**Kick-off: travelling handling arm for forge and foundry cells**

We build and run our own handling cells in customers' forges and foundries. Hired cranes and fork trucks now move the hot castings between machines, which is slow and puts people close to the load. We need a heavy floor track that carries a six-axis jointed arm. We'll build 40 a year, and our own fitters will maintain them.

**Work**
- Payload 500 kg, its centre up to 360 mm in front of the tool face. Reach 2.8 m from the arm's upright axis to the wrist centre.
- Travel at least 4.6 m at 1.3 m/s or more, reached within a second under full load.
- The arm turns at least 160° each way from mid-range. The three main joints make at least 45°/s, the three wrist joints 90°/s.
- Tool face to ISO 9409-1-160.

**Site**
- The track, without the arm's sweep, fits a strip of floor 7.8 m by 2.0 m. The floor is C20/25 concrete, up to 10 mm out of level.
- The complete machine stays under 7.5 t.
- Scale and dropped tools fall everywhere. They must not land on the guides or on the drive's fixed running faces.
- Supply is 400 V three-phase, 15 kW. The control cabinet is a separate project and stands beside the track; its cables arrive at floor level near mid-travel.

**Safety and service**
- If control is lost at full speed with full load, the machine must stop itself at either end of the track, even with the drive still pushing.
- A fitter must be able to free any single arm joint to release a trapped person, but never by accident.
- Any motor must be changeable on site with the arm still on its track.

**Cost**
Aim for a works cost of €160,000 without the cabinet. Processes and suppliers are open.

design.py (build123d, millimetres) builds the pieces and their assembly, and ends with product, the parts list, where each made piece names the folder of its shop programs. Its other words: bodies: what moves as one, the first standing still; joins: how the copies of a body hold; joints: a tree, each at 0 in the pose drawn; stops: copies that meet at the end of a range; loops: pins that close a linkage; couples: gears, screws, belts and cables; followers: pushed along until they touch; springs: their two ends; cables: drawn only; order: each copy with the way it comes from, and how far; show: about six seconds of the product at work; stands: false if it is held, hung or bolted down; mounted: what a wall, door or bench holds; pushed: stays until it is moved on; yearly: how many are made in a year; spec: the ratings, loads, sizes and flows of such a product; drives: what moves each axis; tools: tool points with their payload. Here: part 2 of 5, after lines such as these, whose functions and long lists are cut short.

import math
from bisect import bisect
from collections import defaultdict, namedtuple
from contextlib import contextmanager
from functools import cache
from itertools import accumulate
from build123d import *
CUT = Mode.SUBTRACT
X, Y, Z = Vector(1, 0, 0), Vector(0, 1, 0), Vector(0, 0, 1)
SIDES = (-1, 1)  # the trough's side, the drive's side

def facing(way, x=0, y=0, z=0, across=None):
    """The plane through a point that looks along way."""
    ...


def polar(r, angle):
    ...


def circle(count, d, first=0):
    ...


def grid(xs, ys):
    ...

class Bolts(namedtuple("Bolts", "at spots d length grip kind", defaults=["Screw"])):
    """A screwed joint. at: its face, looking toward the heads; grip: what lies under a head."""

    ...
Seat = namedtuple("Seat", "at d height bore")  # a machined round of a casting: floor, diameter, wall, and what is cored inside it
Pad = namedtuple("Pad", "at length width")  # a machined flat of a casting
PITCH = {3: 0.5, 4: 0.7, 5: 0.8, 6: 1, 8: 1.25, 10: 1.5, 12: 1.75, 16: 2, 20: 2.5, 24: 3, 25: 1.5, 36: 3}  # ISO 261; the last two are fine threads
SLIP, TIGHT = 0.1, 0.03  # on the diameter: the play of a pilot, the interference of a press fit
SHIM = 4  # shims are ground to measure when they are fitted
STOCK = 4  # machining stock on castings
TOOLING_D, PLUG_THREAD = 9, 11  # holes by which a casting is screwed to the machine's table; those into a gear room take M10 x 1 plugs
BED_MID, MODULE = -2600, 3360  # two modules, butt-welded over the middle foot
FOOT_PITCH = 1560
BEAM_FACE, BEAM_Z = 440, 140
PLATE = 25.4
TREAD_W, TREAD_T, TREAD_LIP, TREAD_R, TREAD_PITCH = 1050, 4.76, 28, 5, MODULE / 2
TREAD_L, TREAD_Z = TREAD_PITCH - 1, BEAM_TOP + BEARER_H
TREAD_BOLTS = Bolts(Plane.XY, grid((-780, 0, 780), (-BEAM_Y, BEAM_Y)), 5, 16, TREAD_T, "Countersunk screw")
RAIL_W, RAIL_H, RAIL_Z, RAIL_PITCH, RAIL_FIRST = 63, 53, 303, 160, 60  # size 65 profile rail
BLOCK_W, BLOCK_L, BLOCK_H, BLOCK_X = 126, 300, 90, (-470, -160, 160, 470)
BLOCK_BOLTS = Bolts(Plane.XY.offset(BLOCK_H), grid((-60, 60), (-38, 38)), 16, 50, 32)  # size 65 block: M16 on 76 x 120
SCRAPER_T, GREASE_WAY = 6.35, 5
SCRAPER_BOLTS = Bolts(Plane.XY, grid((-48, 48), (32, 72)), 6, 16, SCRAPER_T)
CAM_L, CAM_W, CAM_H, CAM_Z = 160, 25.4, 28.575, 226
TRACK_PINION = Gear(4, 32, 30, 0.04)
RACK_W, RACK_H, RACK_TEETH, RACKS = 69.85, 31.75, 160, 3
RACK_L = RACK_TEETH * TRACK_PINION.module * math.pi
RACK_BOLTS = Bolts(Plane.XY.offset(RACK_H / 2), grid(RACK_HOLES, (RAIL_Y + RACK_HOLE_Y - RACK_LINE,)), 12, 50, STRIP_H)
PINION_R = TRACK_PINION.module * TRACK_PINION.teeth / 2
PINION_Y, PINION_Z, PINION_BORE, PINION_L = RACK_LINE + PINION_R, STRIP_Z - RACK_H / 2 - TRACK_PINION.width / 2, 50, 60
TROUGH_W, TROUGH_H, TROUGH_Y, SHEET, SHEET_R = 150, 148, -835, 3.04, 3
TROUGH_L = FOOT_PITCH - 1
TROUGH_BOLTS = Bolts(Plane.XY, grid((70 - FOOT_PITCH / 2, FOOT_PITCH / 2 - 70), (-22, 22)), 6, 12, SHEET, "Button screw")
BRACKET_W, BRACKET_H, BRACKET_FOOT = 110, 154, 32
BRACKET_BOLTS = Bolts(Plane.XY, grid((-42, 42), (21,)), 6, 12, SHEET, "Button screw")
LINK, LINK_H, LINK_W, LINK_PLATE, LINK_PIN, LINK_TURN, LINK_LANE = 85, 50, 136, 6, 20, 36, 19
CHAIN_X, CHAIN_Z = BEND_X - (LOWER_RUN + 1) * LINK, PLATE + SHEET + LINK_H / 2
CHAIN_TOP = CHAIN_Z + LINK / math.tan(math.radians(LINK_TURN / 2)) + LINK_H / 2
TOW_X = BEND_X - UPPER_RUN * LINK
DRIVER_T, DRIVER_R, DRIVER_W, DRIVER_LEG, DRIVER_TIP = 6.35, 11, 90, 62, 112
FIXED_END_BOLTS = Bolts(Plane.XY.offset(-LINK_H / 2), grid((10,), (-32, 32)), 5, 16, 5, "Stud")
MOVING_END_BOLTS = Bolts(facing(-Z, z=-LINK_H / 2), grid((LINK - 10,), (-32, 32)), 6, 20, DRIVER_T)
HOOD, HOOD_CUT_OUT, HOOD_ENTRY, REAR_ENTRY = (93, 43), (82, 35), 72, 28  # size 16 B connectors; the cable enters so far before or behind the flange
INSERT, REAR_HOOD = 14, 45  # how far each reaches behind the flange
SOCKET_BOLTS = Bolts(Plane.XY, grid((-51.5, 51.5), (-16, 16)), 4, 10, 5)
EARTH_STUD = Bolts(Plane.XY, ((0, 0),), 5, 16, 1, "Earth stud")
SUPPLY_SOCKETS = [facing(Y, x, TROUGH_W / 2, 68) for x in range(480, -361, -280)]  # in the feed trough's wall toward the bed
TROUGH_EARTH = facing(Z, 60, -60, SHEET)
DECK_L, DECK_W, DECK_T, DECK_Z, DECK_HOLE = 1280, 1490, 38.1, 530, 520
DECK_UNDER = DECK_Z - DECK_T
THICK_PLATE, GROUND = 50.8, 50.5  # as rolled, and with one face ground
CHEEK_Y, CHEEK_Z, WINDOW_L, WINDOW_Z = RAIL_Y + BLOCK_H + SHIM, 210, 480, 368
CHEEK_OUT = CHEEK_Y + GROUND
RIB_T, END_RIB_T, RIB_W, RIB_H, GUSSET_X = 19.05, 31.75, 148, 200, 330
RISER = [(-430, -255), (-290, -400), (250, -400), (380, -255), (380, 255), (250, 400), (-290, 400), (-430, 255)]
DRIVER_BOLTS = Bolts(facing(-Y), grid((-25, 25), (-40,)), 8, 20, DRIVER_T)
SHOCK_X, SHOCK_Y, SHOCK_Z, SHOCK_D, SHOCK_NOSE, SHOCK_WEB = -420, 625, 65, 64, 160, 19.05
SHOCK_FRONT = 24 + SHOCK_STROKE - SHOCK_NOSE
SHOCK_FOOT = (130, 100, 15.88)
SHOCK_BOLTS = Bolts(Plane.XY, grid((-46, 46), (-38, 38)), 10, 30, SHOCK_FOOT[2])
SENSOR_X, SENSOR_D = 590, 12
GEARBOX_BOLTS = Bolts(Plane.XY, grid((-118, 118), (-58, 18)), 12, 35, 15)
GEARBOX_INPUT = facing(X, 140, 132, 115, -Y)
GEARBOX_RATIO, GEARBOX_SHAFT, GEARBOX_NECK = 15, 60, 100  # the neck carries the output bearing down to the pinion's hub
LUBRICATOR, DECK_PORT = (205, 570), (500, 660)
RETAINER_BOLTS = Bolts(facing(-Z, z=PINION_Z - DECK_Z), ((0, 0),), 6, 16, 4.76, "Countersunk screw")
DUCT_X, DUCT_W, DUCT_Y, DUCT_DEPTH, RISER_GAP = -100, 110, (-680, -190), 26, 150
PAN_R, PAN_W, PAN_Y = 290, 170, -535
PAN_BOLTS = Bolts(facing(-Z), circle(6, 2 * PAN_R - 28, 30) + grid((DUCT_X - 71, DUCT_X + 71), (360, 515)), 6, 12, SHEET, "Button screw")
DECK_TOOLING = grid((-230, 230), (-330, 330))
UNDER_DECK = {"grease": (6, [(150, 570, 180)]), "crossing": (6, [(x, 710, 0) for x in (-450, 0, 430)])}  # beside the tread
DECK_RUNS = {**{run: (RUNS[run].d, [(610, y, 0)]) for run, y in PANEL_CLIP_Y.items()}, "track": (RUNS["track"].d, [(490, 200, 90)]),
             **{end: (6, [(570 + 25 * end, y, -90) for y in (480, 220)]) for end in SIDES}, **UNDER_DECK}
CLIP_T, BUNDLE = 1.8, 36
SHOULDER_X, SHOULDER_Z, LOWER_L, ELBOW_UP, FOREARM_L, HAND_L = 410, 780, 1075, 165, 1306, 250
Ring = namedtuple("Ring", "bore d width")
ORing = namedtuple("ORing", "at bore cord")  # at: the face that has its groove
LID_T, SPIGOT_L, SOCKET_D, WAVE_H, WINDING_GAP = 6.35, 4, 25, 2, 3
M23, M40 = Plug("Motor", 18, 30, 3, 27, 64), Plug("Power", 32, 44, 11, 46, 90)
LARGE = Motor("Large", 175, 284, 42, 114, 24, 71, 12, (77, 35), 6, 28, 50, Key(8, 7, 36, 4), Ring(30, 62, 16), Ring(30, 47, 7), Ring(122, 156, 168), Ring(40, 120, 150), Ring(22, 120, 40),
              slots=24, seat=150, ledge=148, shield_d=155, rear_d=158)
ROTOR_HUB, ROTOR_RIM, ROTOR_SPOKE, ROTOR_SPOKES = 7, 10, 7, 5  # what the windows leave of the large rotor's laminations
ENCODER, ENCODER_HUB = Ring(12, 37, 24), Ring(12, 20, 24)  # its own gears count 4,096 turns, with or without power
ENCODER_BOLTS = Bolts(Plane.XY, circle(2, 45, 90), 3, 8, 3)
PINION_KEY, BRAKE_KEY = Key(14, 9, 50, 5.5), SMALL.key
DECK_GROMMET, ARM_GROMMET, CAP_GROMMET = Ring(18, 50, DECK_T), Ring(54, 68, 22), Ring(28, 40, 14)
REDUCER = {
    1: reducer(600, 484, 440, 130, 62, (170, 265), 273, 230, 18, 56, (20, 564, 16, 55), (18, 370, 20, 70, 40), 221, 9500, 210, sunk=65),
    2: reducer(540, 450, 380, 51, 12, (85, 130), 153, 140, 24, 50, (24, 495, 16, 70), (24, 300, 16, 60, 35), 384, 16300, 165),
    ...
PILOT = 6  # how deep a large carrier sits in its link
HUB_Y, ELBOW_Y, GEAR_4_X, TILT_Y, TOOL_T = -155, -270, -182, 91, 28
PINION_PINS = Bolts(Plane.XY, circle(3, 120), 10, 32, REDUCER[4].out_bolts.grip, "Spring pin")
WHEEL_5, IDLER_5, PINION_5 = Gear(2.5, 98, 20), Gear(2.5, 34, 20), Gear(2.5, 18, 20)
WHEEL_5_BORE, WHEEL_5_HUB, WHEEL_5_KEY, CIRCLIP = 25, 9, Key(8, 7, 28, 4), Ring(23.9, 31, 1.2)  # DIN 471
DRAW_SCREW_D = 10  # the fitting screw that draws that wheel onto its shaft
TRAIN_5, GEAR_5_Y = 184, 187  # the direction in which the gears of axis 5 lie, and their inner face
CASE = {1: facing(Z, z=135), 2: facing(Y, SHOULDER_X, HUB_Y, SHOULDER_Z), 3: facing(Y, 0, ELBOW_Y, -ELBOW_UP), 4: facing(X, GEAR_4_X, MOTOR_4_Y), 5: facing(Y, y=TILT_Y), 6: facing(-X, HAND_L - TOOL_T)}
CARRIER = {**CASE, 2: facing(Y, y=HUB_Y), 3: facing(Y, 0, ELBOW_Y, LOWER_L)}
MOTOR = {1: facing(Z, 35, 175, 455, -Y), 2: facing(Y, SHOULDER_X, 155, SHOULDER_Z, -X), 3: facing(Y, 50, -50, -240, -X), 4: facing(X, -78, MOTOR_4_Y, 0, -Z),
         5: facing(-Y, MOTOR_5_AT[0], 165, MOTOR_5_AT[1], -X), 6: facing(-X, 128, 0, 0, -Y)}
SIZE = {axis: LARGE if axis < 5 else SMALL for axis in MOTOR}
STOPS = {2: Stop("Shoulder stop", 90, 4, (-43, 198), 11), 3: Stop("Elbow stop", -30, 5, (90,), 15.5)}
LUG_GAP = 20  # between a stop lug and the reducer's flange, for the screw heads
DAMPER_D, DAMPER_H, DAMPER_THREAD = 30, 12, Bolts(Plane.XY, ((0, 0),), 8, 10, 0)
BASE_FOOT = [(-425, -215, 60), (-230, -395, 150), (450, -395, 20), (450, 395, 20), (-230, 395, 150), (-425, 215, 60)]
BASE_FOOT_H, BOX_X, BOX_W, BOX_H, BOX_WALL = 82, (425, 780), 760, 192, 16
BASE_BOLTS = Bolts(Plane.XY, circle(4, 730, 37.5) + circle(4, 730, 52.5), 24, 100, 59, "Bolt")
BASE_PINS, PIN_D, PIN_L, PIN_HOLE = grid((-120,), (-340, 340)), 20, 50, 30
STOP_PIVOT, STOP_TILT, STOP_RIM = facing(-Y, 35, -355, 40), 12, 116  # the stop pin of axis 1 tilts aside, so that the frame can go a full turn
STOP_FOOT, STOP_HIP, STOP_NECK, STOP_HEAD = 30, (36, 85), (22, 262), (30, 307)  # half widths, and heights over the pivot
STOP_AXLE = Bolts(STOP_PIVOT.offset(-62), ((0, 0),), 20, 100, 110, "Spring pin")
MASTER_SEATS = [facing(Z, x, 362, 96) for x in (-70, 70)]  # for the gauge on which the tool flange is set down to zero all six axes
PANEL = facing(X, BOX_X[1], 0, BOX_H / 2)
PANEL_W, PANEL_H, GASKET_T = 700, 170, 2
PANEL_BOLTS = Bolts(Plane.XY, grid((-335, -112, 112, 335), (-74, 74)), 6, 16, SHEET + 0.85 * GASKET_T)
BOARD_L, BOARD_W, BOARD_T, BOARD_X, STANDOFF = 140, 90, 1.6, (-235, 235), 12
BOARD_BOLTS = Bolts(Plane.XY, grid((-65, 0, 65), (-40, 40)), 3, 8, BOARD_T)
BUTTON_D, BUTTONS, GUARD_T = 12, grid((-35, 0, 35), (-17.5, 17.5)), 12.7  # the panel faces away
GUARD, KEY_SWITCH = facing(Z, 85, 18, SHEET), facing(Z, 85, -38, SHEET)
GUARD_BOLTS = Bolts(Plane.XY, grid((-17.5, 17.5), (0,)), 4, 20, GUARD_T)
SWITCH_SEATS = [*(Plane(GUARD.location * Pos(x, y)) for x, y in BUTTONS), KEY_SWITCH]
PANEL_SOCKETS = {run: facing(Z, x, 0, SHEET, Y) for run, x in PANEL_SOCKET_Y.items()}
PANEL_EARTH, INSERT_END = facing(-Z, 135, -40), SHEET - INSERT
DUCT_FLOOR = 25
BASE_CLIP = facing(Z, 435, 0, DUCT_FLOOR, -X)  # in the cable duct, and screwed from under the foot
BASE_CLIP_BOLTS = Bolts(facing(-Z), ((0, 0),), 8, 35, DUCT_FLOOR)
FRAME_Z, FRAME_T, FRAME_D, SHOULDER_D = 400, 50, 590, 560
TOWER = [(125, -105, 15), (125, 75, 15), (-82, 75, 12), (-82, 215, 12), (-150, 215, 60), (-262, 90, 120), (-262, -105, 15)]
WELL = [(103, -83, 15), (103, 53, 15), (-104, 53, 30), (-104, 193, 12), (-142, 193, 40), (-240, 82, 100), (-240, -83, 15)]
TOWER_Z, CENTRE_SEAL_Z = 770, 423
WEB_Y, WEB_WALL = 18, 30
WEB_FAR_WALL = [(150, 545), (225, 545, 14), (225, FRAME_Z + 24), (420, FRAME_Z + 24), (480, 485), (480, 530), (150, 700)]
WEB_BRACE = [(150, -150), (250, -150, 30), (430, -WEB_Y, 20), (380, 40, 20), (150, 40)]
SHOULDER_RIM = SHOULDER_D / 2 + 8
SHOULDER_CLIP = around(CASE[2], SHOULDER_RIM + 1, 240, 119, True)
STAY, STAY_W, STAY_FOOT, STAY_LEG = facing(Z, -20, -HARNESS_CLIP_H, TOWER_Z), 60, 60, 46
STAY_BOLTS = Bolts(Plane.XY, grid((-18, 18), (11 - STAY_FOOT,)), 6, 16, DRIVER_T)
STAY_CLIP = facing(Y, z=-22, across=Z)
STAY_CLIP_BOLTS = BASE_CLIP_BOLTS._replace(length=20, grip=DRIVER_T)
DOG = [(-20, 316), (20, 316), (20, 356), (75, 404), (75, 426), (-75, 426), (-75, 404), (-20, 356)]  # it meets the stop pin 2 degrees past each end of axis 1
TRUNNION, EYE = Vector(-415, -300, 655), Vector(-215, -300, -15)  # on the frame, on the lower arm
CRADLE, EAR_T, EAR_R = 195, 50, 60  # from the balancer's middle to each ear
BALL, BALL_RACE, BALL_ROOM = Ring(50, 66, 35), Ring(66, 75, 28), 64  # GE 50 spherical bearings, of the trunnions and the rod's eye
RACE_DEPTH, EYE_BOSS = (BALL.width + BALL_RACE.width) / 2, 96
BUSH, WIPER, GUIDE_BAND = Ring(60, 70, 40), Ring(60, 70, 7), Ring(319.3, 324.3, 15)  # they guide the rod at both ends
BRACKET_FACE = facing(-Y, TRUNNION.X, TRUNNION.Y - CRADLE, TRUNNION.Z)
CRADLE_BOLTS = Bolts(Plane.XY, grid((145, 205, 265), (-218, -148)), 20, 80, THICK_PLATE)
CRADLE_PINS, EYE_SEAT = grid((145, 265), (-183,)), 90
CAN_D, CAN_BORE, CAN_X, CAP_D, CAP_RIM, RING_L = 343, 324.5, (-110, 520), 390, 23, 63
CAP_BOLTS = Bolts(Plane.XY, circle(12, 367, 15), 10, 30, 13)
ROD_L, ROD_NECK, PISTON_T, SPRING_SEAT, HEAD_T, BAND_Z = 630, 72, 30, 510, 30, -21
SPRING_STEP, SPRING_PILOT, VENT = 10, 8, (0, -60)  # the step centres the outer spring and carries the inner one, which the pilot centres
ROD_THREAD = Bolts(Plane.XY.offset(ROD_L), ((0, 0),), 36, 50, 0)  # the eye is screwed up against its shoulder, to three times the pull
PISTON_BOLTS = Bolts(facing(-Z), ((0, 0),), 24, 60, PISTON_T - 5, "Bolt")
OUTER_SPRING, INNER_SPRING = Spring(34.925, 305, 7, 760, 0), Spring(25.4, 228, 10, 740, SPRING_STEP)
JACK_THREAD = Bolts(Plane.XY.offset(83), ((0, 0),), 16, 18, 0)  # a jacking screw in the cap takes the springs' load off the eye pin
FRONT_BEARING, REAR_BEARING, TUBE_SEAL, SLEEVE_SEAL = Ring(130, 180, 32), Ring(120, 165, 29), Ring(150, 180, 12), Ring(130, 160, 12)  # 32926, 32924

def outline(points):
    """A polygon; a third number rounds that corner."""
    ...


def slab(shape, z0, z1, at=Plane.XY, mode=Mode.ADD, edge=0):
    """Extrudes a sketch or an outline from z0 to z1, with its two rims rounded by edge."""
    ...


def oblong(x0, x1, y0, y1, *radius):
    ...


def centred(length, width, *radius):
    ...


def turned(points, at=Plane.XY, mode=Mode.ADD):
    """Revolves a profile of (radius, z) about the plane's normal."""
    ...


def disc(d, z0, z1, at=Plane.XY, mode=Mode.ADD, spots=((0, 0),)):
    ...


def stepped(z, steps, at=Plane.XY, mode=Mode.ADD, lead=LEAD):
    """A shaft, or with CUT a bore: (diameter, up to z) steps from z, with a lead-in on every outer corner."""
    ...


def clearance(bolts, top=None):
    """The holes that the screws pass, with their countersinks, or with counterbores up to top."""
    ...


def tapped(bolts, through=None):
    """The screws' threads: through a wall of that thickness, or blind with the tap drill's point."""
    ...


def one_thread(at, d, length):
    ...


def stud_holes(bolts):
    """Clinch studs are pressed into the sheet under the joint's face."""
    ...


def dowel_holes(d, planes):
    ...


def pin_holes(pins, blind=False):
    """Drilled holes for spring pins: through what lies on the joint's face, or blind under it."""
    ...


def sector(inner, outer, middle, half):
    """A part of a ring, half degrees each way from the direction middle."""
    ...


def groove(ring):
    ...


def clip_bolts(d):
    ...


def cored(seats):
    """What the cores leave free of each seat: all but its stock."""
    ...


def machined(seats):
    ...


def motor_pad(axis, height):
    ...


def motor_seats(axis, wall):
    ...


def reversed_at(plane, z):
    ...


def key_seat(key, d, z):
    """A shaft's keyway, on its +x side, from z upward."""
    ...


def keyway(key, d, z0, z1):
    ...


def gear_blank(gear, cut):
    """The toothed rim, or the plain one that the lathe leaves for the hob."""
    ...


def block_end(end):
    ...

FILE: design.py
def block_threads():
    return [BLOCK_BOLTS, *(SCRAPER_BOLTS.on(block_end(end)) for end in SIDES)]


@cache
def make_rail_scraper():
    with BuildPart() as scraper:
        extrude(outline(oblong(-BLOCK_W / 2, BLOCK_W / 2, 15, BLOCK_H - 1, 3)), SCRAPER_T)
        slab(oblong(-RAIL_W / 2 - 0.5, RAIL_W / 2 + 0.5, 0, RAIL_H + 0.5, 3), 0, SCRAPER_T, mode=CUT)
        clearance(SCRAPER_BOLTS)
    return scraper.part


def channel(width, height, t, r):
    """A bent U that stands on z = 0, or hangs from it if its height is negative."""
    w, up = width / 2, math.copysign(t, height)
    return [(-w, height), (-w, 0, r + t), (w, 0, r + t), (w, height), (w - t, height), (w - t, up, r), (t - w, up, r), (t - w, height)]


@cache
def make_tread_panel():
    with BuildPart() as panel:
        slab(channel(TREAD_W, -TREAD_LIP, TREAD_T, TREAD_R), -TREAD_L / 2, TREAD_L / 2, facing(X, z=TREAD_T))
        clearance(TREAD_BOLTS)
    return panel.part


def trough_studs(feed):
    """The earth stud, or those of the chain's fixed end; holes that are left empty drain the trough."""
    return EARTH_STUD.on(TROUGH_EARTH) if feed else FIXED_END_BOLTS.on(facing(Z, CHAIN_X - BED_MID - FOOT_PITCH / 2, 0, CHAIN_Z - PLATE))


def socket_openings(sockets):
    for socket in sockets:
        slab(centred(*HOOD_CUT_OUT, 3), -SHEET, 0, socket, CUT)
        tapped(SOCKET_BOLTS.on(socket), SHEET)


@cache
def make_trough(feed=False):
    with BuildPart() as trough:
        slab(channel(TROUGH_W, TROUGH_H, SHEET, SHEET_R), -TROUGH_L / 2, TROUGH_L / 2, Plane.YZ)
        clearance(TROUGH_BOLTS)
        stud_holes(trough_studs(feed))
        if feed:
            socket_openings(SUPPLY_SOCKETS)
    return trough.part


@cache
def make_trough_bracket():
    with BuildPart() as bracket:
        section = [(0, BRACKET_H), (0, 0, SHEET_R + SHEET), (BRACKET_FOOT, 0), (BRACKET_FOOT, SHEET), (SHEET, SHEET, SHEET_R), (SHEET, BRACKET_H)]
        slab(section, -BRACKET_W / 2, BRACKET_W / 2, Plane.YZ)
        clearance(BRACKET_BOLTS)
    return bracket.part


@cache
def make_chain_link(kind):
    """An "inner" link has the pins; an "outer" one, and the "fixed" and "moving" ends, have the eyes."""
    out = LINK_W / 2 - (LINK_PLATE + 0.3) * (kind == "inner")
    pins = ((0, 0), (LINK, 0))
    with BuildPart() as link:
        with BuildSketch(Plane.XZ.offset(-out), Plane.XZ.offset(out - LINK_PLATE)):
            with Locations((LINK / 2, 0)):
                SlotCenterToCenter(LINK, LINK_H)
            if kind != "inner":
                with Locations(*pins):
                    Circle(LINK_PIN / 2 + 0.15, mode=CUT)
        extrude(amount=LINK_PLATE)
        with Locations((LINK / 2, 0, LINK_H / 2 - 7), (LINK / 2, 0, 7 - LINK_H / 2)):
            Box(26, 2 * out - LINK_PLATE, 4)
        with Locations(*grid((LINK / 2,), [k * LINK_LANE for k in range(-2, 3)])):  # dividers
            Box(14, 2, LINK_H - 14)
        if kind == "inner":
            for side in SIDES:
                disc(LINK_PIN, out, LINK_W / 2, facing(Y * side), spots=pins)
        if kind == "fixed":
            slab(oblong(0, 22, 1 - out, out - 1), 0, FIXED_END_BOLTS.grip, FIXED_END_BOLTS.at)
            clearance(FIXED_END_BOLTS)
        if kind == "moving":
            slab(oblong(LINK - 22, LINK, 1 - out, out - 1), -14, 0, MOVING_END_BOLTS.at)
            tapped(MOVING_END_BOLTS, 14)
    return link.part


@cache
def make_harness_socket(hooded=False):
    """Its insert reaches through the sheet; in the open trough a sealed hood with a cable gland covers the terminals."""
    with BuildPart() as socket:
        extrude(outline(centred(113, HOOD[1], 3)), SOCKET_BOLTS.grip)
        extrude(outline(centred(*HOOD, 4)), 28)
        slab(centred(HOOD_CUT_OUT[0] - 2, HOOD_CUT_OUT[1] - 2, 4), -REAR_HOOD if hooded else -INSERT, 0)
        slab(centred(78, 34), 12, 28, mode=CUT)
        slab(oblong(34, 39, 12, 17), 12, 28)  # key
        clearance(SOCKET_BOLTS)
    return socket.part


@cache
def make_harness_plug():
    with BuildPart() as plug:
        slab(centred(*HOOD, 4), 28, 100)
        slab([(-38.8, -16.8), (38.8, -16.8), (38.8, 11.8), (33.8, 11.8), (33.8, 16.8), (-38.8, 16.8)], 13, 28)
    return plug.part


# ======== Carriage

SHOCK_FEET = [facing(Z, SHOCK_X, side * SHOCK_Y, DECK_Z) for side in SIDES]
GEARBOX = facing(Z, 0, PINION_Y, DECK_Z)
DECK_CLIPS = {run: [facing(way, x, y, z, (*polar(1, heading), 0)) for x, y, heading in spots]
              for run, (_, spots) in DECK_RUNS.items() for way, z in [(-Z, DECK_UNDER) if run in UNDER_DECK else (Z, DECK_Z)]}
GREASE_THREAD = one_thread(facing(Z, *LUBRICATOR, DECK_T), 12, DECK_T)  # the dispenser above, the hose's elbow below


def deck_threads():
    on_top = [GEARBOX_BOLTS.on(GEARBOX), *(SHOCK_BOLTS.on(foot) for foot in SHOCK_FEET)]
    clipped = [clip_bolts(DECK_RUNS[run][0]).on(clip) for run, clips in DECK_CLIPS.items() for clip in clips]
    return [bolts.on(Plane.XY.offset(-DECK_UNDER)) for bolts in on_top + clipped] + [PAN_BOLTS]


@cache
def make_deck():
    with BuildPart() as deck:
        with BuildSketch():
            RectangleRounded(DECK_L, DECK_W, 5)
            Circle(DECK_HOLE / 2, mode=CUT)
            with Locations((0, PINION_Y + 10)):
                Circle(PINION_R + 16, mode=CUT)
        extrude(amount=DECK_T)
        for bolts in deck_threads():
            tapped(bolts)
        tapped(GREASE_THREAD, DECK_T)
        slab(oblong(DUCT_X - DUCT_W / 2, DUCT_X + DUCT_W / 2, *DUCT_Y, 9.525), 0, DUCT_DEPTH, mode=CUT)
        with Locations(*DECK_TOOLING):
            Hole(TOOLING_D / 2)
        with Locations(DECK_PORT):
            Hole(DECK_GROMMET.d / 2)
    return deck.part


@cache
def make_cable_pan():
    with BuildPart() as pan:
        with BuildSketch():
            Circle(PAN_R)
            add(outline(oblong(DUCT_X - PAN_W / 2, DUCT_X + PAN_W / 2, 0, -PAN_Y, 8)))
        extrude(amount=SHEET)
        clearance(PAN_BOLTS._replace(at=Plane.XY))
    return pan.part


@cache
def make_riser():
    with BuildPart() as riser:
        with BuildSketch():
            Polygon(*RISER, align=None)
            Circle(DECK_HOLE / 2 + 20, mode=CUT)
            Rectangle(DECK_L, RISER_GAP, align=(Align.MIN, Align.CENTER), mode=CUT)
        extrude(amount=GROUND)
        tapped(BASE_BOLTS.on(Plane.XY.offset(GROUND)), GROUND)
        with Locations(*BASE_PINS):
            Hole((PIN_D - TIGHT) / 2)
    return riser.part


CHEEK_BOLTS = BLOCK_BOLTS._replace(at=Plane.XY, grip=BLOCK_BOLTS.grip - SHIM, spots=tuple((block + x, y) for block in BLOCK_X for x, y in BLOCK_BOLTS.spots))
CHEEK_THREADS = DRIVER_BOLTS._replace(at=facing(Z, 0, CHAIN_TOP - RAIL_Z, GROUND))
NIPPLES = Bolts(Plane.XY.offset(GROUND), grid(BLOCK_X, (0,)), 6, 6, 0)  # each greases a block through cheek and shim


@cache
def make_cheek():
    """It lies with its ground inner face on z = 0, and y = 0 at the rail's height. Both cheeks have all the holes."""
    top, sill, end, jamb = DECK_UNDER - RAIL_Z, WINDOW_Z - RAIL_Z, DECK_L / 2, WINDOW_L / 2
    with BuildPart() as cheek:
        extrude(outline([(-end, CHEEK_Z - RAIL_Z, 5), (end, CHEEK_Z - RAIL_Z, 5), (end, top), (jamb, top), (jamb, sill, 12), (-jamb, sill, 12), (-jamb, top), (-end, top)]), GROUND)
        clearance(CHEEK_BOLTS, GROUND)
        tapped(CHEEK_THREADS)
        disc(GREASE_WAY, 0, GROUND, mode=CUT, spots=NIPPLES.spots)
        tapped(NIPPLES, NIPPLES.depth)
        with Locations(*grid((-SENSOR_X, SENSOR_X), (CAM_Z - RAIL_Z,))):
            Hole(SENSOR_D / 2 + 0.25)
    return cheek.part


@cache
def make_end_rib():
    with BuildPart() as rib:
        extrude(outline([(0, 0), (0, -RIB_H), (RIB_W, -RIB_H, 60), (RIB_W, 0)]), END_RIB_T)
    return rib.part


@cache
def make_gusset():
    low = CHEEK_Z + 6 - DECK_UNDER
    with BuildPart() as gusset:
        extrude(outline([(0, -15), (0, low), (8, low), (RIB_W, -8), (RIB_W, 0), (15, 0)]), RIB_T)
    return gusset.part


DRIVER_REACH = -TROUGH_Y - CHEEK_OUT + DRIVER_TIP / 2
DRIVER_PLAN = [(-DRIVER_W / 2, -DRIVER_REACH), (TOW_X - 50, -DRIVER_REACH), (TOW_X - 50, DRIVER_TIP - DRIVER_REACH), (DRIVER_W / 2, -110)]
TOW_BOLTS = MOVING_END_BOLTS.on(facing(-Z, TOW_X, TROUGH_Y + CHEEK_OUT, -LINK_H / 2, -X))


@cache
def make_chain_driver():
    t, r = DRIVER_T, DRIVER_R
    with BuildPart() as driver:
        slab([(0, t - DRIVER_LEG), (0, t, r + t), (-DRIVER_REACH, t), (-DRIVER_REACH, 0), (-t, 0, r), (-t, t - DRIVER_LEG)], -DRIVER_W, TOW_X, Plane.YZ)
        slab([*DRIVER_PLAN, (DRIVER_W / 2, 1), (-DRIVER_W / 2, 1)], -DRIVER_LEG, 2 * t, mode=Mode.INTERSECT)
        clearance(DRIVER_BOLTS)
        clearance(TOW_BOLTS)
    return driver.part


SHOCK_SADDLE = [(-46, SHOCK_FOOT[2] - SHOCK_Z), (46, SHOCK_FOOT[2] - SHOCK_Z), (46, 46, 40), (-46, 46, 40)]


@cache
def make_shock_foot():
    with BuildPart() as foot:
        extrude(outline(centred(*SHOCK_FOOT[:2], 6)), SHOCK_FOOT[2])
        clearance(SHOCK_BOLTS)
    return foot.part


@cache
def make_shock_lug():
    with BuildPart() as lug:
        extrude(outline(SHOCK_SADDLE), SHOCK_WEB)
        Hole(SHOCK_D / 2 + 0.25)
    return lug.part


@cache
def make_shock_absorber():
    r = SHOCK_D / 2
    with BuildPart() as shock:
        turned([(0, -SHOCK_NOSE), (27, -SHOCK_NOSE, 8), (27, 24 - SHOCK_NOSE), (12, 24 - SHOCK_NOSE), (12, SHOCK_FRONT), (r, SHOCK_FRONT), (r, SHOCK_WEB / 2), (44, SHOCK_WEB / 2), (44, 26), (r, 26), (r, 70),
                (38, 70), (38, 250, 6), (0, 250)])
    return shock.part


@cache
def make_lock_ring():
    with BuildPart() as ring:
        stepped(0, [(88, 14)])
        Hole(SHOCK_D / 2)
        with PolarLocations(44, 4, 45):
            Box(8, 8, 30, mode=CUT)
    return ring.part


@cache
def make_gearbox_housing():
    neck, cover_screws = PINION_Z + PINION_L + 2 - DECK_Z, grid((-58, 0, 58), (-51, 51))
    with BuildPart() as housing:
        extrude(outline(oblong(-135, 135, -78, 96, 10)), GEARBOX_BOLTS.grip)
        turned([(0, 0), (72, 0), (72, 56), (110, 56, 5), (110, 174, 5), (78, 174), (78, 196, 6), (0, 196)])
        slab(oblong(-100, 100, -20, 212, 12), 50, 180, edge=5)
        slab(centred(LARGE.side, LARGE.side, 14), -32, 0, GEARBOX_INPUT)
        disc(118, -240, -20, GEARBOX_INPUT)
        slab(centred(132, 116), -248, -238, GEARBOX_INPUT)  # bearing cover, notched for its screws
        disc(30, -248, -240, GEARBOX_INPUT, CUT, cover_screws)
        disc(13, -247, -238, GEARBOX_INPUT, spots=cover_screws)
        disc(16, 180, 186, spots=grid((-82, 82), (0, 96, 194)))
        stepped(-226, [(40, -185.1), (66, -94.9), (52, -6), (LARGE.spigot, 0)], GEARBOX_INPUT, CUT)
        stepped(neck, [(GEARBOX_NECK, 2)])
        stepped(neck, [(GEARBOX_SHAFT + 0.1, 89.9), (204, 140.1), (50.1, 181)], mode=CUT)
        clearance(GEARBOX_BOLTS)
        tapped(LARGE.mount.on(GEARBOX_INPUT))
    return housing.part


@cache
def make_gearbox_shaft():
    end = PINION_Z - DECK_Z
    with BuildPart() as shaft:
        stepped(end, [(PINION_BORE + TIGHT, end + PINION_L), (GEARBOX_SHAFT, 90), (200, 140), (50, 180)])
        key_seat(PINION_KEY, PINION_BORE, end + 4)
        tapped(RETAINER_BOLTS)
    return shaft.part


@cache
def make_pinion_retainer():
    with BuildPart() as retainer:
        disc(PINION_BORE + 16, 0, RETAINER_BOLTS.grip)
        clearance(RETAINER_BOLTS._replace(at=Plane.XY))
    return retainer.part


@cache
def make_gearbox_input_shaft():
    with BuildPart() as shaft:
        stepped(-225, [(39.9, -185), (63, -95), (51.9, -8)])
        stepped(-LARGE.shaft_l - 1, [(LARGE.shaft + 0.06, -8)], mode=CUT)
        keyway(LARGE.key, LARGE.shaft, -LARGE.shaft_l, -8)
    return shaft.part


@cache
def make_track_pinion(cut=True):
    with BuildPart() as pinion:
        gear_blank(TRACK_PINION, cut)
        stepped(1, [(84, PINION_L)])
        stepped(0, [(PINION_BORE, PINION_L)], mode=CUT)
        keyway(PINION_KEY, PINION_BORE, 0, PINION_L)
    return pinion.part


@cache
def make_rack():
    """Its pitch line is the x axis, and its teeth point to +y."""
    m, step = TRACK_PINION.module, RACK_L / RACK_TEETH
    half = lambda y: step / 4 - TRACK_PINION.backlash / 2 - y * math.tan(math.radians(20))
    tooth = [(step / 2 + side * half(y), y) for side, y in ((-1, -1.25 * m), (-1, m), (1, m), (1, -1.25 * m))]
    toothed = [(0, -1.25 * m), *[(k * step + x, y) for k in range(RACK_TEETH) for x, y in tooth], (RACK_L, -1.25 * m)]
    with BuildPart() as rack:
        slab([(0, m - RACK_W), (RACK_L, m - RACK_W), *toothed[::-1]], -RACK_H / 2, RACK_H / 2)
        tapped(RACK_BOLTS, RACK_H)
    return rack.part


@cache
def make_limit_sensor():
    with BuildPart() as sensor:
        stepped(BEAM_FACE + CAM_H + 2 - CHEEK_OUT, [(SENSOR_D, 20)], lead=0.5)
    return sensor.part


@cache
def make_lubricator():
    with BuildPart() as lubricator:
        turned([(0, -15), (6, -15), (6, 0), (38, 0), (38, 125, 14), (0, 125)])
    return lubricator.part


@cache
def make_hose_elbow():
    with BuildPart() as elbow:
        stepped(-10, [(GREASE_THREAD.d, 0), (17, 18)], lead=0.5)
        disc(12, 0, 22, facing(X, z=9))
    return elbow.part


# ======== Servo motors

def motor_section(m):
    with BuildSketch() as section:
        Rectangle(m.side, m.side)
        with GridLocations(m.side, m.side, 2, 2):
            Circle(m.scallop, mode=CUT)
        fillet(section.vertices(), 3)
    return section.sketch


@cache
def make_motor_flange(m):
    seat = m.flange - m.bearing.width
    with BuildPart() as flange:
        extrude(outline(centred(m.side, m.side, 14)), m.flange)
        stepped(-SPIGOT_L, [(m.spigot - SLIP, 1), (m.stator.d - SLIP, m.flange + SPIGOT_L)])
        stepped(-SPIGOT_L, [(m.bearing.bore + 4, seat - m.seal.width - 1), (m.seal.d, seat), (m.bearing.d, m.flange + SPIGOT_L)], mode=CUT)
        turned(oblong(*m.winding_recess, m.flange + SPIGOT_L), mode=CUT)
        clearance(m.mount)
        clearance(m.ties, m.flange)
        groove(m.o_ring)
    return flange.part


def housing_bore(m):
    return [(m.stator.d, m.seat_z + m.seat), (m.ledge, m.shield_z), (m.shield_d, m.brake_z), (m.rear_d, m.length)]


@cache
def make_motor_housing(m):
    with BuildPart() as housing:
        slab(motor_section(m), m.flange, m.length)
        stepped(m.flange, housing_bore(m), mode=CUT)
        tapped(m.ties)
        tapped(m.lid)
        tapped(one_thread(m.socket, SOCKET_D, 10), 20)
        for bolts in m.shield_bolts(m.brake_z, 1):
            clearance(bolts)
    return housing.part


@cache
def make_motor_shield(m):
    with BuildPart() as shield:
        stepped(-m.flange, [(m.shield_d - SLIP, 0)])
        stepped(-m.flange, [(m.bearing.d, m.bearing.width + WAVE_H - m.flange), (m.bearing.d - 8, 0)], mode=CUT)
        tapped(m.brake_bolts, m.flange)
        for bolts in m.shield_bolts(0):
            tapped(bolts)
        d, spots = m.lead_holes
        with Locations(*spots):
            Hole(d / 2)
    return shield.part


@cache
def make_motor_lid(m):
    with BuildPart() as lid:
        extrude(motor_section(m), LID_T)
        clearance(m.lid._replace(at=Plane.XY))
        for port in m.lid_ports:
            tapped(one_thread(port, SOCKET_D, LID_T), LID_T)
    return lid.part


def shaft_steps(m):
    journal, shoulder, end = m.bearing.bore + 0.01, m.bearing.bore + 5, m.rotor_z + m.rotor.width
    return [(m.shaft + 0.02, -SPIGOT_L - 2), (journal, m.flange), (shoulder, m.rotor_z), (m.rotor.bore + TIGHT, end), (m.rotor.bore + 6, end + 6), (shoulder, m.shield_z),
            (journal, m.brake_z), (m.brake.bore + TIGHT, m.encoder_z), (ENCODER.bore + 0.02, m.encoder_z + ENCODER.width)]


@cache
def make_motor_shaft(m):
    with BuildPart() as shaft:
        stepped(-m.shaft_l, shaft_steps(m), lead=0.5)
        key_seat(m.key, m.shaft, 2 - m.shaft_l)
        key_seat(BRAKE_KEY, m.brake.bore, m.brake_z + 1.5)
    return shaft.part


@cache
def make_stator(m):
    s, turns, turns_bore = m.stator, m.overhang, min(m.stator.bore + 8, m.ledge - 16)
    with BuildPart() as stator:
        stepped(m.overhang, [(s.d - SLIP, m.overhang + m.seat)])
        stepped(0, [(m.ledge - 4, s.width)])
        stepped(0, [(turns_bore, turns), (s.bore, s.width - turns), (turns_bore, s.width)], mode=CUT)
        with PolarLocations(s.bore / 2, m.slots):
            Box(6, 3, 2 * s.width, mode=CUT)
    return stator.part


@cache
def make_large_rotor():
    r = LARGE.rotor
    with BuildPart() as rotor:
        add(make_ring(r))
        with BuildSketch():
            Circle(r.d / 2 - ROTOR_RIM)
            Circle(r.bore / 2 + ROTOR_HUB, mode=CUT)
            with PolarLocations(r.d / 4, ROTOR_SPOKES):
                Rectangle(r.d / 2, ROTOR_SPOKE, mode=CUT)
        extrude(amount=r.width, mode=CUT)
    return rotor.part


@cache
def make_ring(ring, bore_play=0.0, tight=0.0):
    """A magnet rotor, a bush, a grommet, a wave spring at its fitted height, or an encoder's hub."""
    with BuildPart() as part:
        stepped(0, [(ring.d + tight, ring.width)], lead=0.5)
        stepped(0, [(ring.bore + bore_play, ring.width)], mode=CUT, lead=0.5)
    return part.part


@cache
def make_brake(m):
    b = m.brake
    with BuildPart() as brake:
        stepped(0, [(b.d, b.width)])
        stepped(0, [(b.bore + 15, 3.9), (b.d - 27, 10.1), (b.bore + 15, b.width)], mode=CUT, lead=0.3)
        clearance(m.brake_bolts)
        tapped(ENCODER_BOLTS.on(Plane.XY.offset(b.width)))
    return brake.part


@cache
def make_brake_disc(m):
    with BuildPart() as part:
        stepped(0, [(m.brake.bore + 14, 4), (m.brake.d - 28, 10), (m.brake.bore + 14, 22)], lead=0.3)
        stepped(0, [(m.brake.bore, 22)], mode=CUT, lead=0.5)
        keyway(BRAKE_KEY, m.brake.bore, 0, 22)
    return part.part


@cache
def make_encoder():
    with BuildPart() as encoder:
        stepped(0, [(52, ENCODER_BOLTS.grip), (ENCODER.d, ENCODER.width)], lead=0.3)
        Hole(10.5)
        clearance(ENCODER_BOLTS)
    return encoder.part


@cache
def make_motor_socket(p):
    with BuildPart() as socket:
        stepped(-9, [(SOCKET_D, 0), (p.flange, p.collar)], lead=0.5)
        disc(p.nose, p.collar - 9, p.collar, mode=CUT)
        slab(oblong(p.nose / 2 - 1.5, p.nose / 2 + 1, -1, 1), p.collar - 9, p.collar)  # key
    return socket.part


@cache
def make_motor_plug(p):
    """It locks when it is pushed home, and lets go when its sleeve is pulled by the tail."""
    with BuildPart() as plug:
        stepped(p.collar - 8.5, [(p.nose - 0.1, p.collar), (p.d, p.length - 28), (p.d - 6, p.length - 4), (p.d - 2, p.length)], lead=0.5)
        slab(oblong(p.nose / 2 - 1.7, p.nose / 2 + 1, -1.1, 1.1), p.collar - 9, p.collar, mode=CUT)
    return plug.part


@cache
def make_blanking_plug():
    with BuildPart() as plug:
        stepped(-6, [(SOCKET_D, 0), (M23.flange, M23.collar)], lead=0.5)
        hexagon(10, -3, M23.collar, CUT)
    return plug.part


# ======== Reducers

def main_bearing(r):
    """The size of a reducer's two angular-contact bearings, and where they lie."""
    t = (r.body - r.carrier) / 4
    return Ring(r.carrier - 2 * t, r.carrier + 2 * t, 1.5 * t), (r.start + 12, r.top - 1.5 * t - 4)

def case_pilot(axis):
    """The depth of the bore in which the case sits."""
    return REDUCER[axis].length - REDUCER[axis].flange[1] + 1


def case_ring(axis):
    """It seals the flange against the link."""
    r = REDUCER[axis]
    return ORing(reversed_at(r.case_bolts.at, 0), r.body + 3, 3 if r.body > 300 else 1.5)


@cache
def make_reducer_case(axis):
    r = REDUCER[axis]
    bearing, levels = main_bearing(r)
    with BuildPart() as case:
        stepped(r.start, [(r.body - SLIP, r.flange[0]), (r.d, r.flange[1]), (r.body - SLIP, r.length)])
        if axis == 1:
            stepped(r.flange[0] - 20, [(530, r.flange[0] + 4)], lead=3)
            slots = [Plane.XY.rotated((0, 0, math.degrees(math.atan2(y, x)))) for x, y in r.case_bolts.spots]
            for slot in slots:
                slab(oblong(266, 340, -31, 31, 18), r.flange[0], r.flange[1] - r.case_bolts.grip, slot, CUT)
        disc(r.carrier + 1, 0, r.length, mode=CUT)
        disc(bearing.d, r.start, r.start + 8, mode=CUT)
        for z in levels:
            disc(bearing.d, z, z + bearing.width, mode=CUT)
        clearance(r.case_bolts)
        if axis == 6:
            pin_holes(HAND_PINS._replace(at=r.case_bolts.at, grip=r.case_bolts.grip))
        groove(case_ring(axis))
    return case.part


def motor_in_reducer(axis):
    return CASE[axis].to_local_coords(MOTOR[axis].origin)


@cache
def make_reducer_carrier(axis):
    r, motor = REDUCER[axis], motor_in_reducer(axis)
    bearing, levels = main_bearing(r)
    sun = r.bore / 2 + 12 if axis in (1, 3) else r.gear_d / 2 + 0.3
    planet = (0.37 * r.carrier - sun) / 2
    cranks = circle(3, 2 * (sun + planet))
    with BuildPart() as carrier:
        stepped(0, [(r.carrier - SLIP, r.top)])
        for z in levels:
            turned(oblong(bearing.bore / 2 - 0.03, r.d, z - 0.03, z + bearing.width + 0.03), mode=CUT)
        disc(0.7 * planet, r.top, r.top + r.gear_h, spots=cranks)
        disc(2 * planet, r.top + 1, r.top + r.gear_h - 1, spots=cranks)
        if axis in (1, 3):
            disc(2 * sun - 1, r.top, r.top + 2 * r.gear_h)
            disc(2 * math.hypot(motor.X, motor.Y) - r.gear_d - 0.6, r.top + r.gear_h + 1, r.top + 2 * r.gear_h)
        if axis == 1:  # the centre tube keeps the oil in and the cables off the gears
            stepped(r.top, [(r.bore, CENTRE_SEAL_Z + 1 - CASE[1].origin.Z)])
            disc(r.bore - 10, 0, 2 * r.length, mode=CUT)
        else:
            disc(r.bore, 30, 2 * r.length, mode=CUT)
        if axis == 5:
            disc(r.bore + 8.1, 44.9, 57.1, mode=CUT)  # the input shaft's bearing
        if axis < 4:
            disc(planet, 0, 12, mode=CUT, spots=cranks)
        if axis == 4:
            pin_holes(PINION_PINS.on(r.out_bolts.at), blind=True)
        (clearance if axis == 5 else tapped)(r.out_bolts)
    return carrier.part


@cache
def make_reducer_bearing(axis):
    return make_ring(main_bearing(REDUCER[axis])[0])


@cache
def make_reducer_seal(axis):
    r = REDUCER[axis]
    return make_seal(Ring(r.carrier, main_bearing(r)[0].d, 8))


@cache
def make_reducer_input(axis):
    """The input gear, in its motor's coordinates. That of axis 5 is a shaft for the spur wheel, in the reducer's."""
    r, m = REDUCER[axis], SIZE[axis]
    with BuildPart() as gear:
        if axis == 5:
            seat, end = GEAR_5_Y - TILT_Y - WHEEL_5_HUB, GEAR_5_Y - TILT_Y + WHEEL_5.width
            stepped(31, [(r.bore - 0.1, 45), (r.bore + 8, 57), (r.bore - 0.1, r.top - 1), (r.gear_d, seat), (WHEEL_5_BORE + TIGHT, end + 4)], lead=0.5)
            key_seat(WHEEL_5_KEY, WHEEL_5_BORE, seat + 0.5)
            turned(oblong(CIRCLIP.bore / 2, CIRCLIP.d, end, end + CIRCLIP.width + 0.1), mode=CUT)
            tapped(one_thread(Plane.XY.offset(end + 4), DRAW_SCREW_D, 19))  # centre hole DIN 332-D
        else:
            low = r.top + 1 + r.gear_h * (axis in (1, 3)) - motor_in_reducer(axis).Z
            stepped(min(low - 20 * (axis not in (1, 3)), -m.shaft_l - 6), [(r.gear_d, low + r.gear_h), (r.gear_d - 2, -SPIGOT_L - 2)])
            stepped(-m.shaft_l - 1, [(m.shaft, -SPIGOT_L - 2)], mode=CUT, lead=0.3)
            keyway(m.key, m.shaft, -m.shaft_l, 0)
    return gear.part


def stop_ring(axis):
    """The radii between which block and lugs lie, and half the block's angle."""
    r = REDUCER[axis]
    return r.body / 2 + 3, r.d / 2 - 3, 180 * (STOPS[axis].screws - 1) / len(r.case_bolts.spots) + 10


def stop_seat(axis):
    return Plane(Rot(0, 0, STOPS[axis].middle) * facing(-Z, z=REDUCER[axis].flange[0]).location)


def stop_bolts(axis):
    """The longer case screws that hold the block, in its coordinates."""
    ring, count = REDUCER[axis].case_bolts, STOPS[axis].screws
    spots = tuple(polar(math.hypot(*ring.spots[0]), (k - (count - 1) / 2) * 360 / len(ring.spots)) for k in range(count))
    return Bolts(Plane.XY, spots, ring.d, ring.length + 50, THICK_PLATE)


def damper_seats(axis):
    inner, outer, half = stop_ring(axis)
    return [facing(Vector(polar(1, end * (half + 90))), *polar((inner + outer) / 2, end * half), 34, Z) for end in SIDES]


def stop_lugs(axis, root):
    inner, outer, _ = stop_ring(axis)
    for angle in STOPS[axis].lugs:
        slab(sector(inner + 2, outer, angle, STOPS[axis].lug_half), root, REDUCER[axis].flange[0] - LUG_GAP, CARRIER[axis])


@cache
def make_stop_block(axis):
    inner, outer, half = stop_ring(axis)
    with BuildPart() as block:
        extrude(sector(inner, outer, 0, half), THICK_PLATE, dir=Z)
        clearance(stop_bolts(axis))
        for seat in damper_seats(axis):
            tapped(DAMPER_THREAD.on(seat))
    return block.part


@cache
def make_damper():
    with BuildPart() as damper:
        stepped(-DAMPER_THREAD.length, [(DAMPER_THREAD.d, 0), (DAMPER_D, DAMPER_H)], lead=0.6)
    return damper.part


# ======== Base

BASE_SEATS = [
    Pad(facing(-Z, 12), 880, 796),
    Seat(facing(-Z, z=CASE[1].origin.Z - REDUCER[1].out_bolts.grip), 410, STOCK, 320),
    Seat(CASE[1].offset(PILOT), 476, STOCK, 420),
    Seat(CASE[1], REDUCER[1].carrier, PILOT, 300),
    *[Seat(plane, 52, STOCK, 0) for plane in BASE_BOLTS.planes(BASE_BOLTS.grip - 4) + MASTER_SEATS],
]
STOP_POCKET = 2 * Vector(STOP_HIP).rotate(Axis.Z, -STOP_TILT).X + 0.1
BASE_DOWELS = [*(facing(-Z, *pin) for pin in BASE_PINS), *MASTER_SEATS]
BASE_TOOLING = [facing(Z, x, y) for x, y in grid((-385,), (-110, 110)) + grid((385,), (-335, -200, 200, 335))]


@cache
def base_casting():
    neck, (front, rear), half, roof = CASE[1].origin.Z + PILOT + STOCK, BOX_X, BOX_W / 2, BASE_SEATS[1].at.origin.Z - STOCK
    with BuildPart() as pockets:  # between the rim, the ring, the ribs and the bosses of the underside
        with BuildSketch(Plane.XY.offset(-10)):
            add(outline(BASE_FOOT))
            offset(amount=-18)
            Circle(272, mode=CUT)
            with Locations(*BASE_BOLTS.spots):
                Circle(44, mode=CUT)
            with PolarLocations(430, 4, 45):
                Rectangle(360, 36, mode=CUT)
            with Locations(*BASE_PINS):
                Rectangle(44, 240, mode=CUT)
            Rectangle(front + 60, 304, align=(Align.MIN, Align.CENTER), mode=CUT)
        extrude(amount=100)
        turned([(0, -10), (640, -10), (640, 54), (372, 54, 60), (260, 84), (0, 84)], mode=Mode.INTERSECT)
    with BuildPart() as base:
        extrude(Plane.XY.offset(-STOCK) * outline(BASE_FOOT), BASE_FOOT_H + STOCK)
        fillet(base.edges().group_by(Axis.Z)[-1], 14)
        turned([(0, 60), (378, 60), (378, BASE_FOOT_H + 2), (232, 124, 12), (232, neck), (0, neck)])
        slab([(front, 45 - half, 14), (front + 45, -half, 14), (rear, -half, 14), (rear, half, 14), (front + 45, half, 14), (front, half - 45, 14)], 3, BOX_H, edge=10)
        slab(oblong(255, front + 40, -150, 150, 25), 40, BOX_H - 4, edge=15)  # cable duct
        for seat in MASTER_SEATS:
            disc(48, -36, STOCK, seat)
        turned([(0, -STOCK), (245, -STOCK), (235, roof - 20), (215, roof), (160, roof), (160, roof + 6), (REDUCER[1].bore / 2, roof + 6), (REDUCER[1].bore / 2, neck), (0, neck)], mode=CUT)
        slab(oblong(front + 30, rear - BOX_WALL - 8, BOX_WALL - half, half - BOX_WALL, 30), BOX_WALL + 3, BOX_H - BOX_WALL, mode=CUT, edge=8)
        slab([(200, DUCT_FLOOR), (front + 60, DUCT_FLOOR), (front + 60, BOX_H - 22), (275, BOX_H - 22, 10), (275, 85), (200, 85)], -130, 130, Plane.XZ, CUT)
        slab(centred(PANEL_W - 60, PANEL_H - 44, 12), -40, 1, PANEL, CUT)
        add(pockets.part, mode=CUT)
        socket = facing(Z, STOP_PIVOT.origin.X, STOP_PIVOT.origin.Y)
        slab(oblong(-85, 85, -48, 58, 12), 8, STOP_RIM, socket)
        slab(centred(STOP_POCKET, THICK_PLATE + 1.8), -STOCK, STOP_RIM, socket, CUT)
        disc(64, BASE_BOLTS.grip, BOX_H, mode=CUT, spots=BASE_BOLTS.spots)
        cored(BASE_SEATS)
    return base.part


def tooling(planes, ports=()):
    add([Solid.make_cylinder(TOOLING_D / 2, 2400, plane.offset(-1200)) for plane in planes], mode=CUT)
    if ports:
        add([Solid.make_cylinder(5, PLUG_THREAD, port.offset(-PLUG_THREAD)) for port in ports], mode=CUT)


@cache
def make_base():
    with BuildPart() as base:
        add(base_casting())
        machined(BASE_SEATS)
        clearance(BASE_BOLTS)
        clearance(REDUCER[1].out_bolts.on(CARRIER[1]))
        dowel_holes(PIN_D + TIGHT, BASE_DOWELS)
        tapped(PANEL_BOLTS.on(PANEL))
        clearance(BASE_CLIP_BOLTS.on(BASE_CLIP))
        pin_holes(STOP_AXLE)
        tooling(BASE_TOOLING)
    return base.part


@cache
def make_stop_pin():
    """Its hip comes to lie on the socket's rim. A crash bends it, at 75 kN, and it is then renewed."""
    half = [(STOP_FOOT, 0), STOP_HIP, STOP_NECK, (STOP_HEAD[0], STOP_HEAD[1] - 28), (*STOP_HEAD, 4)]
    with BuildPart() as pin:
        with BuildSketch():
            Circle(STOP_FOOT)
            add(outline(half + [(-x, *rest) for x, *rest in half[::-1]]))
        extrude(amount=THICK_PLATE / 2, both=True)
        Hole((STOP_AXLE.d - TIGHT) / 2)
    return pin.part


@cache
def make_base_panel():
    with BuildPart() as panel:
        with BuildSketch():
            RectangleRounded(PANEL_W, PANEL_H, 8)
        extrude(amount=SHEET)
        with Locations(*SWITCH_SEATS):
            Hole(BUTTON_D / 2 + 0.1)
        clearance(PANEL_BOLTS)
        with Locations(*[(at + x, y) for at in BOARD_X for x, y in BOARD_BOLTS.spots]):
            Hole(2.1)
        socket_openings(PANEL_SOCKETS.values())
        tapped(GUARD_BOLTS.on(GUARD), SHEET)
        stud_holes(EARTH_STUD.on(PANEL_EARTH))
    return panel.part


@cache
def make_button_guard():
    """Each button lies 8 deep in a hole that takes a finger and nothing larger."""
    with BuildPart() as guard:
        with BuildSketch():
            RectangleRounded(114, 80, 8)
            with Locations(*BUTTONS):
                Circle(10, mode=CUT)
        extrude(amount=GUARD_T)
        clearance(GUARD_BOLTS)
    return guard.part


@cache
def make_panel_gasket():
    with BuildPart() as gasket:
        with BuildSketch():
            RectangleRounded(PANEL_W, PANEL_H, 8)
            RectangleRounded(PANEL_W - 60, PANEL_H - 44, 12, mode=CUT)
        extrude(amount=GASKET_T)
        clearance(PANEL_BOLTS)
    return gasket.part


@cache
def make_board():
    """The measuring board and the brake release board have one outline."""
    with BuildPart() as board:
        with BuildSketch():
            Rectangle(BOARD_L, BOARD_W)
            with Locations(*BOARD_BOLTS.spots):
                Circle(1.6, mode=CUT)
        extrude(amount=BOARD_T)
    return board.part


# ======== Turning frame

FRAME_FACE = reversed_at(CASE[2], REDUCER[2].flange[1])
EAR_FACE = facing(-Y, TRUNNION.X, TRUNNION.Y + CRADLE, TRUNNION.Z)
FRAME_SEATS = [
    Seat(facing(-Z, z=FRAME_Z), FRAME_D + 4, STOCK, 470),
    Seat(facing(-Z, z=FRAME_Z + 9), REDUCER[1].body, 9, 440),
    Seat(facing(-Z, z=CENTRE_SEAL_Z), SLEEVE_SEAL.d, SLEEVE_SEAL.width, 140),
    *motor_seats(1, 50),
    Seat(FRAME_FACE, SHOULDER_D + 2, STOCK, 436),
    Seat(FRAME_FACE.offset(-case_pilot(2)), REDUCER[2].body, case_pilot(2), 434),
    Seat(EAR_FACE, 2 * EAR_R, STOCK, 50),
    Seat(EAR_FACE.offset(-RACE_DEPTH), BALL_RACE.d - TIGHT, RACE_DEPTH, BALL_ROOM),
    Pad(Plane(BRACKET_FACE.location * Pos(205, -185)), 184, 128),
    *motor_seats(2, 38),
]
FRAME_PORTS = [facing(Z, x, y, FRAME_Z + FRAME_T) for x, y in ((-190, 20), (165, -120), (-135, 140))]
SHOULDER_PORTS = [facing(Y, SHOULDER_X, 100, SHOULDER_Z - 240), facing(Z, SHOULDER_X, 48, SHOULDER_Z + SHOULDER_D / 2)]  # to drain and to fill axis 2
CRADLE_DOWELS = CRADLE_BOLTS._replace(spots=CRADLE_PINS).on(BRACKET_FACE).planes()
FRAME_TOOLING = [*FRAME_PORTS, facing(Z, -270, -300), facing(Z, -150, -330), facing(Z, -318, 60), facing(Y, 400, 0, 465), facing(Y, 280, 0, 490), facing(Y, -320, 0, 600), facing(Y, -320, 0, 700)]


@cache
def frame_casting():
    shoulder, face, r, ear = facing(Y, SHOULDER_X, 0, SHOULDER_Z), FRAME_FACE.origin.Y - STOCK, SHOULDER_D / 2, -EAR_FACE.origin.Y
    dog = Plane.XZ.rotated((0, 0, math.degrees(math.atan2(STOP_PIVOT.origin.X, -STOP_PIVOT.origin.Y))))
    with BuildPart() as frame:
        slab(oblong(-300, -120, FRAME_Z + 8, FRAME_Z + 132, 12), 60, -BRACKET_FACE.origin.Y + STOCK, Plane.XZ)  # the cradle's beam
        slab(DOG, 315, 390, dog)
        slab(DOG[3:7], 270, 320, dog)
        disc(CAN_D + 18, -200, 700, Plane(TRUNNION, Y, (12, 0, -1)), CUT)
        turned([(0, FRAME_Z - STOCK), (FRAME_D / 2, FRAME_Z - STOCK), (FRAME_D / 2, FRAME_Z + FRAME_T, 10), (0, FRAME_Z + FRAME_T)])
        disc(CAN_D + 16, 250, 600, Plane(TRUNNION, Y, (10, 0, -1)), CUT)  # room for the balancer's swing
        slab([(606, 590, 30), (428, FRAME_Z + 8, 40), (135, FRAME_Z + 8, 20), (135, 800, 20), (SHOULDER_X, 900, 20)], -80, WEB_Y, Plane.XZ, edge=14)
        slab([(566, 590, 12), (418, FRAME_Z + 36, 20), (320, FRAME_Z + 36, 20), (300, FRAME_Z + 54, 20), (165, FRAME_Z + 54, 12), (165, 700, 12)], -48, 40, Plane.XZ, CUT, edge=8)
        slab(WEB_FAR_WALL, WEB_Y - WEB_WALL, WEB_Y, Plane.XZ)
        slab(WEB_BRACE, FRAME_Z + 8, FRAME_Z + FRAME_T)
        slab(oblong(115, 150, -WEB_Y, 70), FRAME_Z + 20, TOWER_Z)  # joins the web to the tower
        turned([(0, face), (r, face), (r, 85, 28), (196, 112, 20), (184, 148, 12), (0, 148)], shoulder)
        slab(sector(r - 12, SHOULDER_RIM, 247, 28), face + STOCK + 2, 34, shoulder, edge=3)  # the raised rim, on which the harness lies
        disc(24, -12, 0, SHOULDER_CLIP, spots=clip_bolts(BUNDLE).spots)
        slab(TOWER, FRAME_Z + 20, TOWER_Z, edge=8)
        slab([(200, 700, 10), (200, 930, 10), (105, 803, 70), (-110, 782, 30), (-110, 700, 10)], -72, -50, Plane.XZ, edge=6)  # the crest behind the shoulder
        slab(oblong(130, 165, 60, 205, 10), FRAME_Z + 20, 735, edge=6)  # lifting faces, each side of motor 1
        slab(oblong(-122, -86, 610, 738, 12), -230, -200, Plane.XZ)
        with BuildSketch(Plane.XZ.offset(ear - EAR_T)):
            with Locations((TRUNNION.X, TRUNNION.Z)):
                Circle(EAR_R + 4)
            add(outline([(-245, 440), (-245, 765), (-432, 716), (-425, 592), (-350, 565, 10), (-342, 544, 6), (-305, 544, 10), (-305, 440)]))
        extrude(amount=EAR_T - 5)
        disc(2 * EAR_R - 10, -10, STOCK, EAR_FACE)
        slab(oblong(-340, -270, 30, 90, 12), FRAME_Z + 16, FRAME_Z + 46)  # clamping lug
        motor_pad(1, 20)
        motor_pad(2, 20)
        slab(WELL, FRAME_Z + FRAME_T, TOWER_Z + 70, mode=CUT, edge=8)
        disc(REDUCER[1].bore, FRAME_Z - 10, FRAME_Z + FRAME_T + 30, mode=CUT)
        disc(M40.d + 24, 8, 45, Plane(MOTOR[1].location * LARGE.socket.location), CUT)
        turned([(0, face), (218, face), (218, 22, 8), (250, 34, 8), (250, 64, 10), (172, 88, 12), (160, 120, 12), (0, 120)], shoulder, CUT)
        slab([(-108, 452, 8), (-108, 508, 8), (-148, 508, 12), (-222, 452, 5)], -310, -110, Plane.YZ, CUT)  # the beam is cored on each side of the balancer
        disc(38, -310, -110, Plane.YZ, CUT, [(-428, 452)])
        disc(BALL_ROOM, -BALL.width - 3, 0, EAR_FACE, CUT)
        cored(FRAME_SEATS)
    return frame.part


def drive_threads(*axes):
    return [bolts for axis in axes for bolts in (REDUCER[axis].case_bolts.on(CASE[axis]), LARGE.mount.on(MOTOR[axis]))]


SWING_THREAD = Bolts(REDUCER[1].case_bolts.on(CASE[1]).planes()[3], ((0, 0),), 16, 34, 0)  # it comes out under the balancer


def frame_threads():
    lifting = [Bolts(facing(Y, x, y, 690), grid((0,), (-22, 22)), 12, 16, 0) for x, y in ((-104, 230), (147.5, 205))]
    ring, *others = drive_threads(1, 2)
    return [ring._replace(spots=ring.spots[:3] + ring.spots[4:]), *others, CRADLE_BOLTS.on(BRACKET_FACE), *lifting, STAY_BOLTS.on(STAY), clip_bolts(BUNDLE).on(SHOULDER_CLIP)]


@cache
def make_frame():
    with BuildPart() as frame:
        add(frame_casting())
        machined(FRAME_SEATS)
        for bolts in frame_threads():
            tapped(bolts)
        tapped(SWING_THREAD, SWING_THREAD.length)
        dowel_holes(PIN_D - TIGHT, CRADLE_DOWELS)
        for port in SHOULDER_PORTS:
            disc(TOOLING_D, -40, 0, port, CUT)
        tooling(FRAME_TOOLING, FRAME_PORTS + SHOULDER_PORTS)
    return frame.part


@cache
def make_harness_bracket():
    t, r = DRIVER_T, DRIVER_R
    with BuildPart() as bracket:
        slab([(0, t - STAY_LEG), (0, t, r + t), (-STAY_FOOT, t), (-STAY_FOOT, 0), (-t, 0, r), (-t, t - STAY_LEG)], -STAY_W / 2, STAY_W / 2, Plane.YZ)
        clearance(STAY_BOLTS)
        clearance(STAY_CLIP_BOLTS.on(STAY_CLIP))
    return bracket.part


# ======== Balancer

BRACKET_SEAT = Seat(facing(-Z, z=RACE_DEPTH), BALL_RACE.d - TIGHT, RACE_DEPTH, BALL_ROOM)
TRUNNION_SEATS = [Seat(facing(X * side, side * (CAN_D / 2 - STOCK)), 40, STOCK, 0) for side in SIDES]  # blind, so that the piston's way is unbroken


@cache
def make_cradle_bracket():
    with BuildPart() as bracket:
        with BuildSketch():
            Circle(EAR_R)
            add(outline([polar(EAR_R, 225), (112, -200, 20), (112, -247, 8), (298, -247, 8), (298, -118, 30), polar(EAR_R, 56)]))
        extrude(amount=THICK_PLATE)
        Hole(BALL_ROOM / 2)
        machined([BRACKET_SEAT])
        clearance(CRADLE_BOLTS)
        disc(PIN_D + TIGHT, 0, THICK_PLATE, mode=CUT, spots=CRADLE_PINS)
    return bracket.part


@cache
def make_balancer_tube():
    """It is turned outside for ring and trunnions, and honed inside once they are welded on."""
    with BuildPart() as tube:
        with BuildSketch(Plane.XY.offset(CAN_X[0])):
            Circle(CAN_D / 2)
            Circle(CAN_BORE / 2, mode=CUT)
        extrude(amount=CAN_X[1] - CAN_X[0])
        machined(TRUNNION_SEATS)
    return tube.part


@cache
def make_trunnion(stock=0):
    """Both journals and their shoulders are ground in line on the welded can."""
    with BuildPart() as trunnion:
        stepped(CAN_D / 2 - STOCK + 0.5, [(TRUNNION_SEATS[0].d - 0.2, CAN_D / 2), (88, CRADLE - 5), (BALL.bore + 8, CRADLE - 0.2 + stock), (BALL.bore - 0.02 + 2 * stock, CRADLE + BALL.width - 4)])
    return trunnion.part


@cache
def make_balancer_ring():
    with BuildPart() as ring:
        stepped(-RING_L, [(CAP_D, 0)], lead=2)
        stepped(-RING_L, [(CAN_D + 0.2, 0)], mode=CUT)
        tapped(CAP_BOLTS)
    return ring.part


def spring_pilot(spring):
    return round(spring.d - 2 * spring.wire - 3)


HEAD_Z = SPRING_SEAT - SPRING_STEP - SPRING_PILOT, SPRING_SEAT + HEAD_T


@cache
def make_balancer_head():
    inside, outside = HEAD_Z
    with BuildPart() as head:
        stepped(inside, [(spring_pilot(INNER_SPRING), inside + SPRING_PILOT), (spring_pilot(OUTER_SPRING), SPRING_SEAT + 2)])
        stepped(SPRING_SEAT, [(CAN_BORE - 1, CAN_X[1]), (CAN_D - 4, outside)], lead=4)
        stepped(inside, [(BUSH.d, outside)], mode=CUT)
        disc(5.5, inside, outside, mode=CUT, spots=[VENT])
    return head.part


CAP_SEATS = [Seat(facing(-Z), CAP_D + 4, STOCK, 316)]


@cache
def balancer_cap_casting():
    with BuildPart() as cap:
        turned([(160, -STOCK), (CAP_D / 2, -STOCK), (CAP_D / 2, CAP_RIM, 4), (168, CAP_RIM, 8), (120, 45, 120), (52, 55, 6), (48, 83, 18), (0, 83),
                (0, 65), (32, 65, 8), (36, 39, 10), (116, 27, 100), (160, 7, 10)])
    return cap.part


@cache
def make_balancer_cap():
    with BuildPart() as cap:
        add(balancer_cap_casting())
        machined(CAP_SEATS)
        clearance(CAP_BOLTS, CAP_RIM)
        tapped(JACK_THREAD, JACK_THREAD.length)
    return cap.part


@cache
def make_balancer_rod():
    with BuildPart() as rod:
        stepped(0, [(BUSH.bore - 0.06, ROD_L)])
        tapped(PISTON_BOLTS)
        tapped(ROD_THREAD, ROD_THREAD.depth)
        disc(ROD_THREAD.d - PITCH[ROD_THREAD.d], -ROD_THREAD.depth - 2 * PITCH[ROD_THREAD.d], 0, ROD_THREAD.at, CUT)
    return rod.part
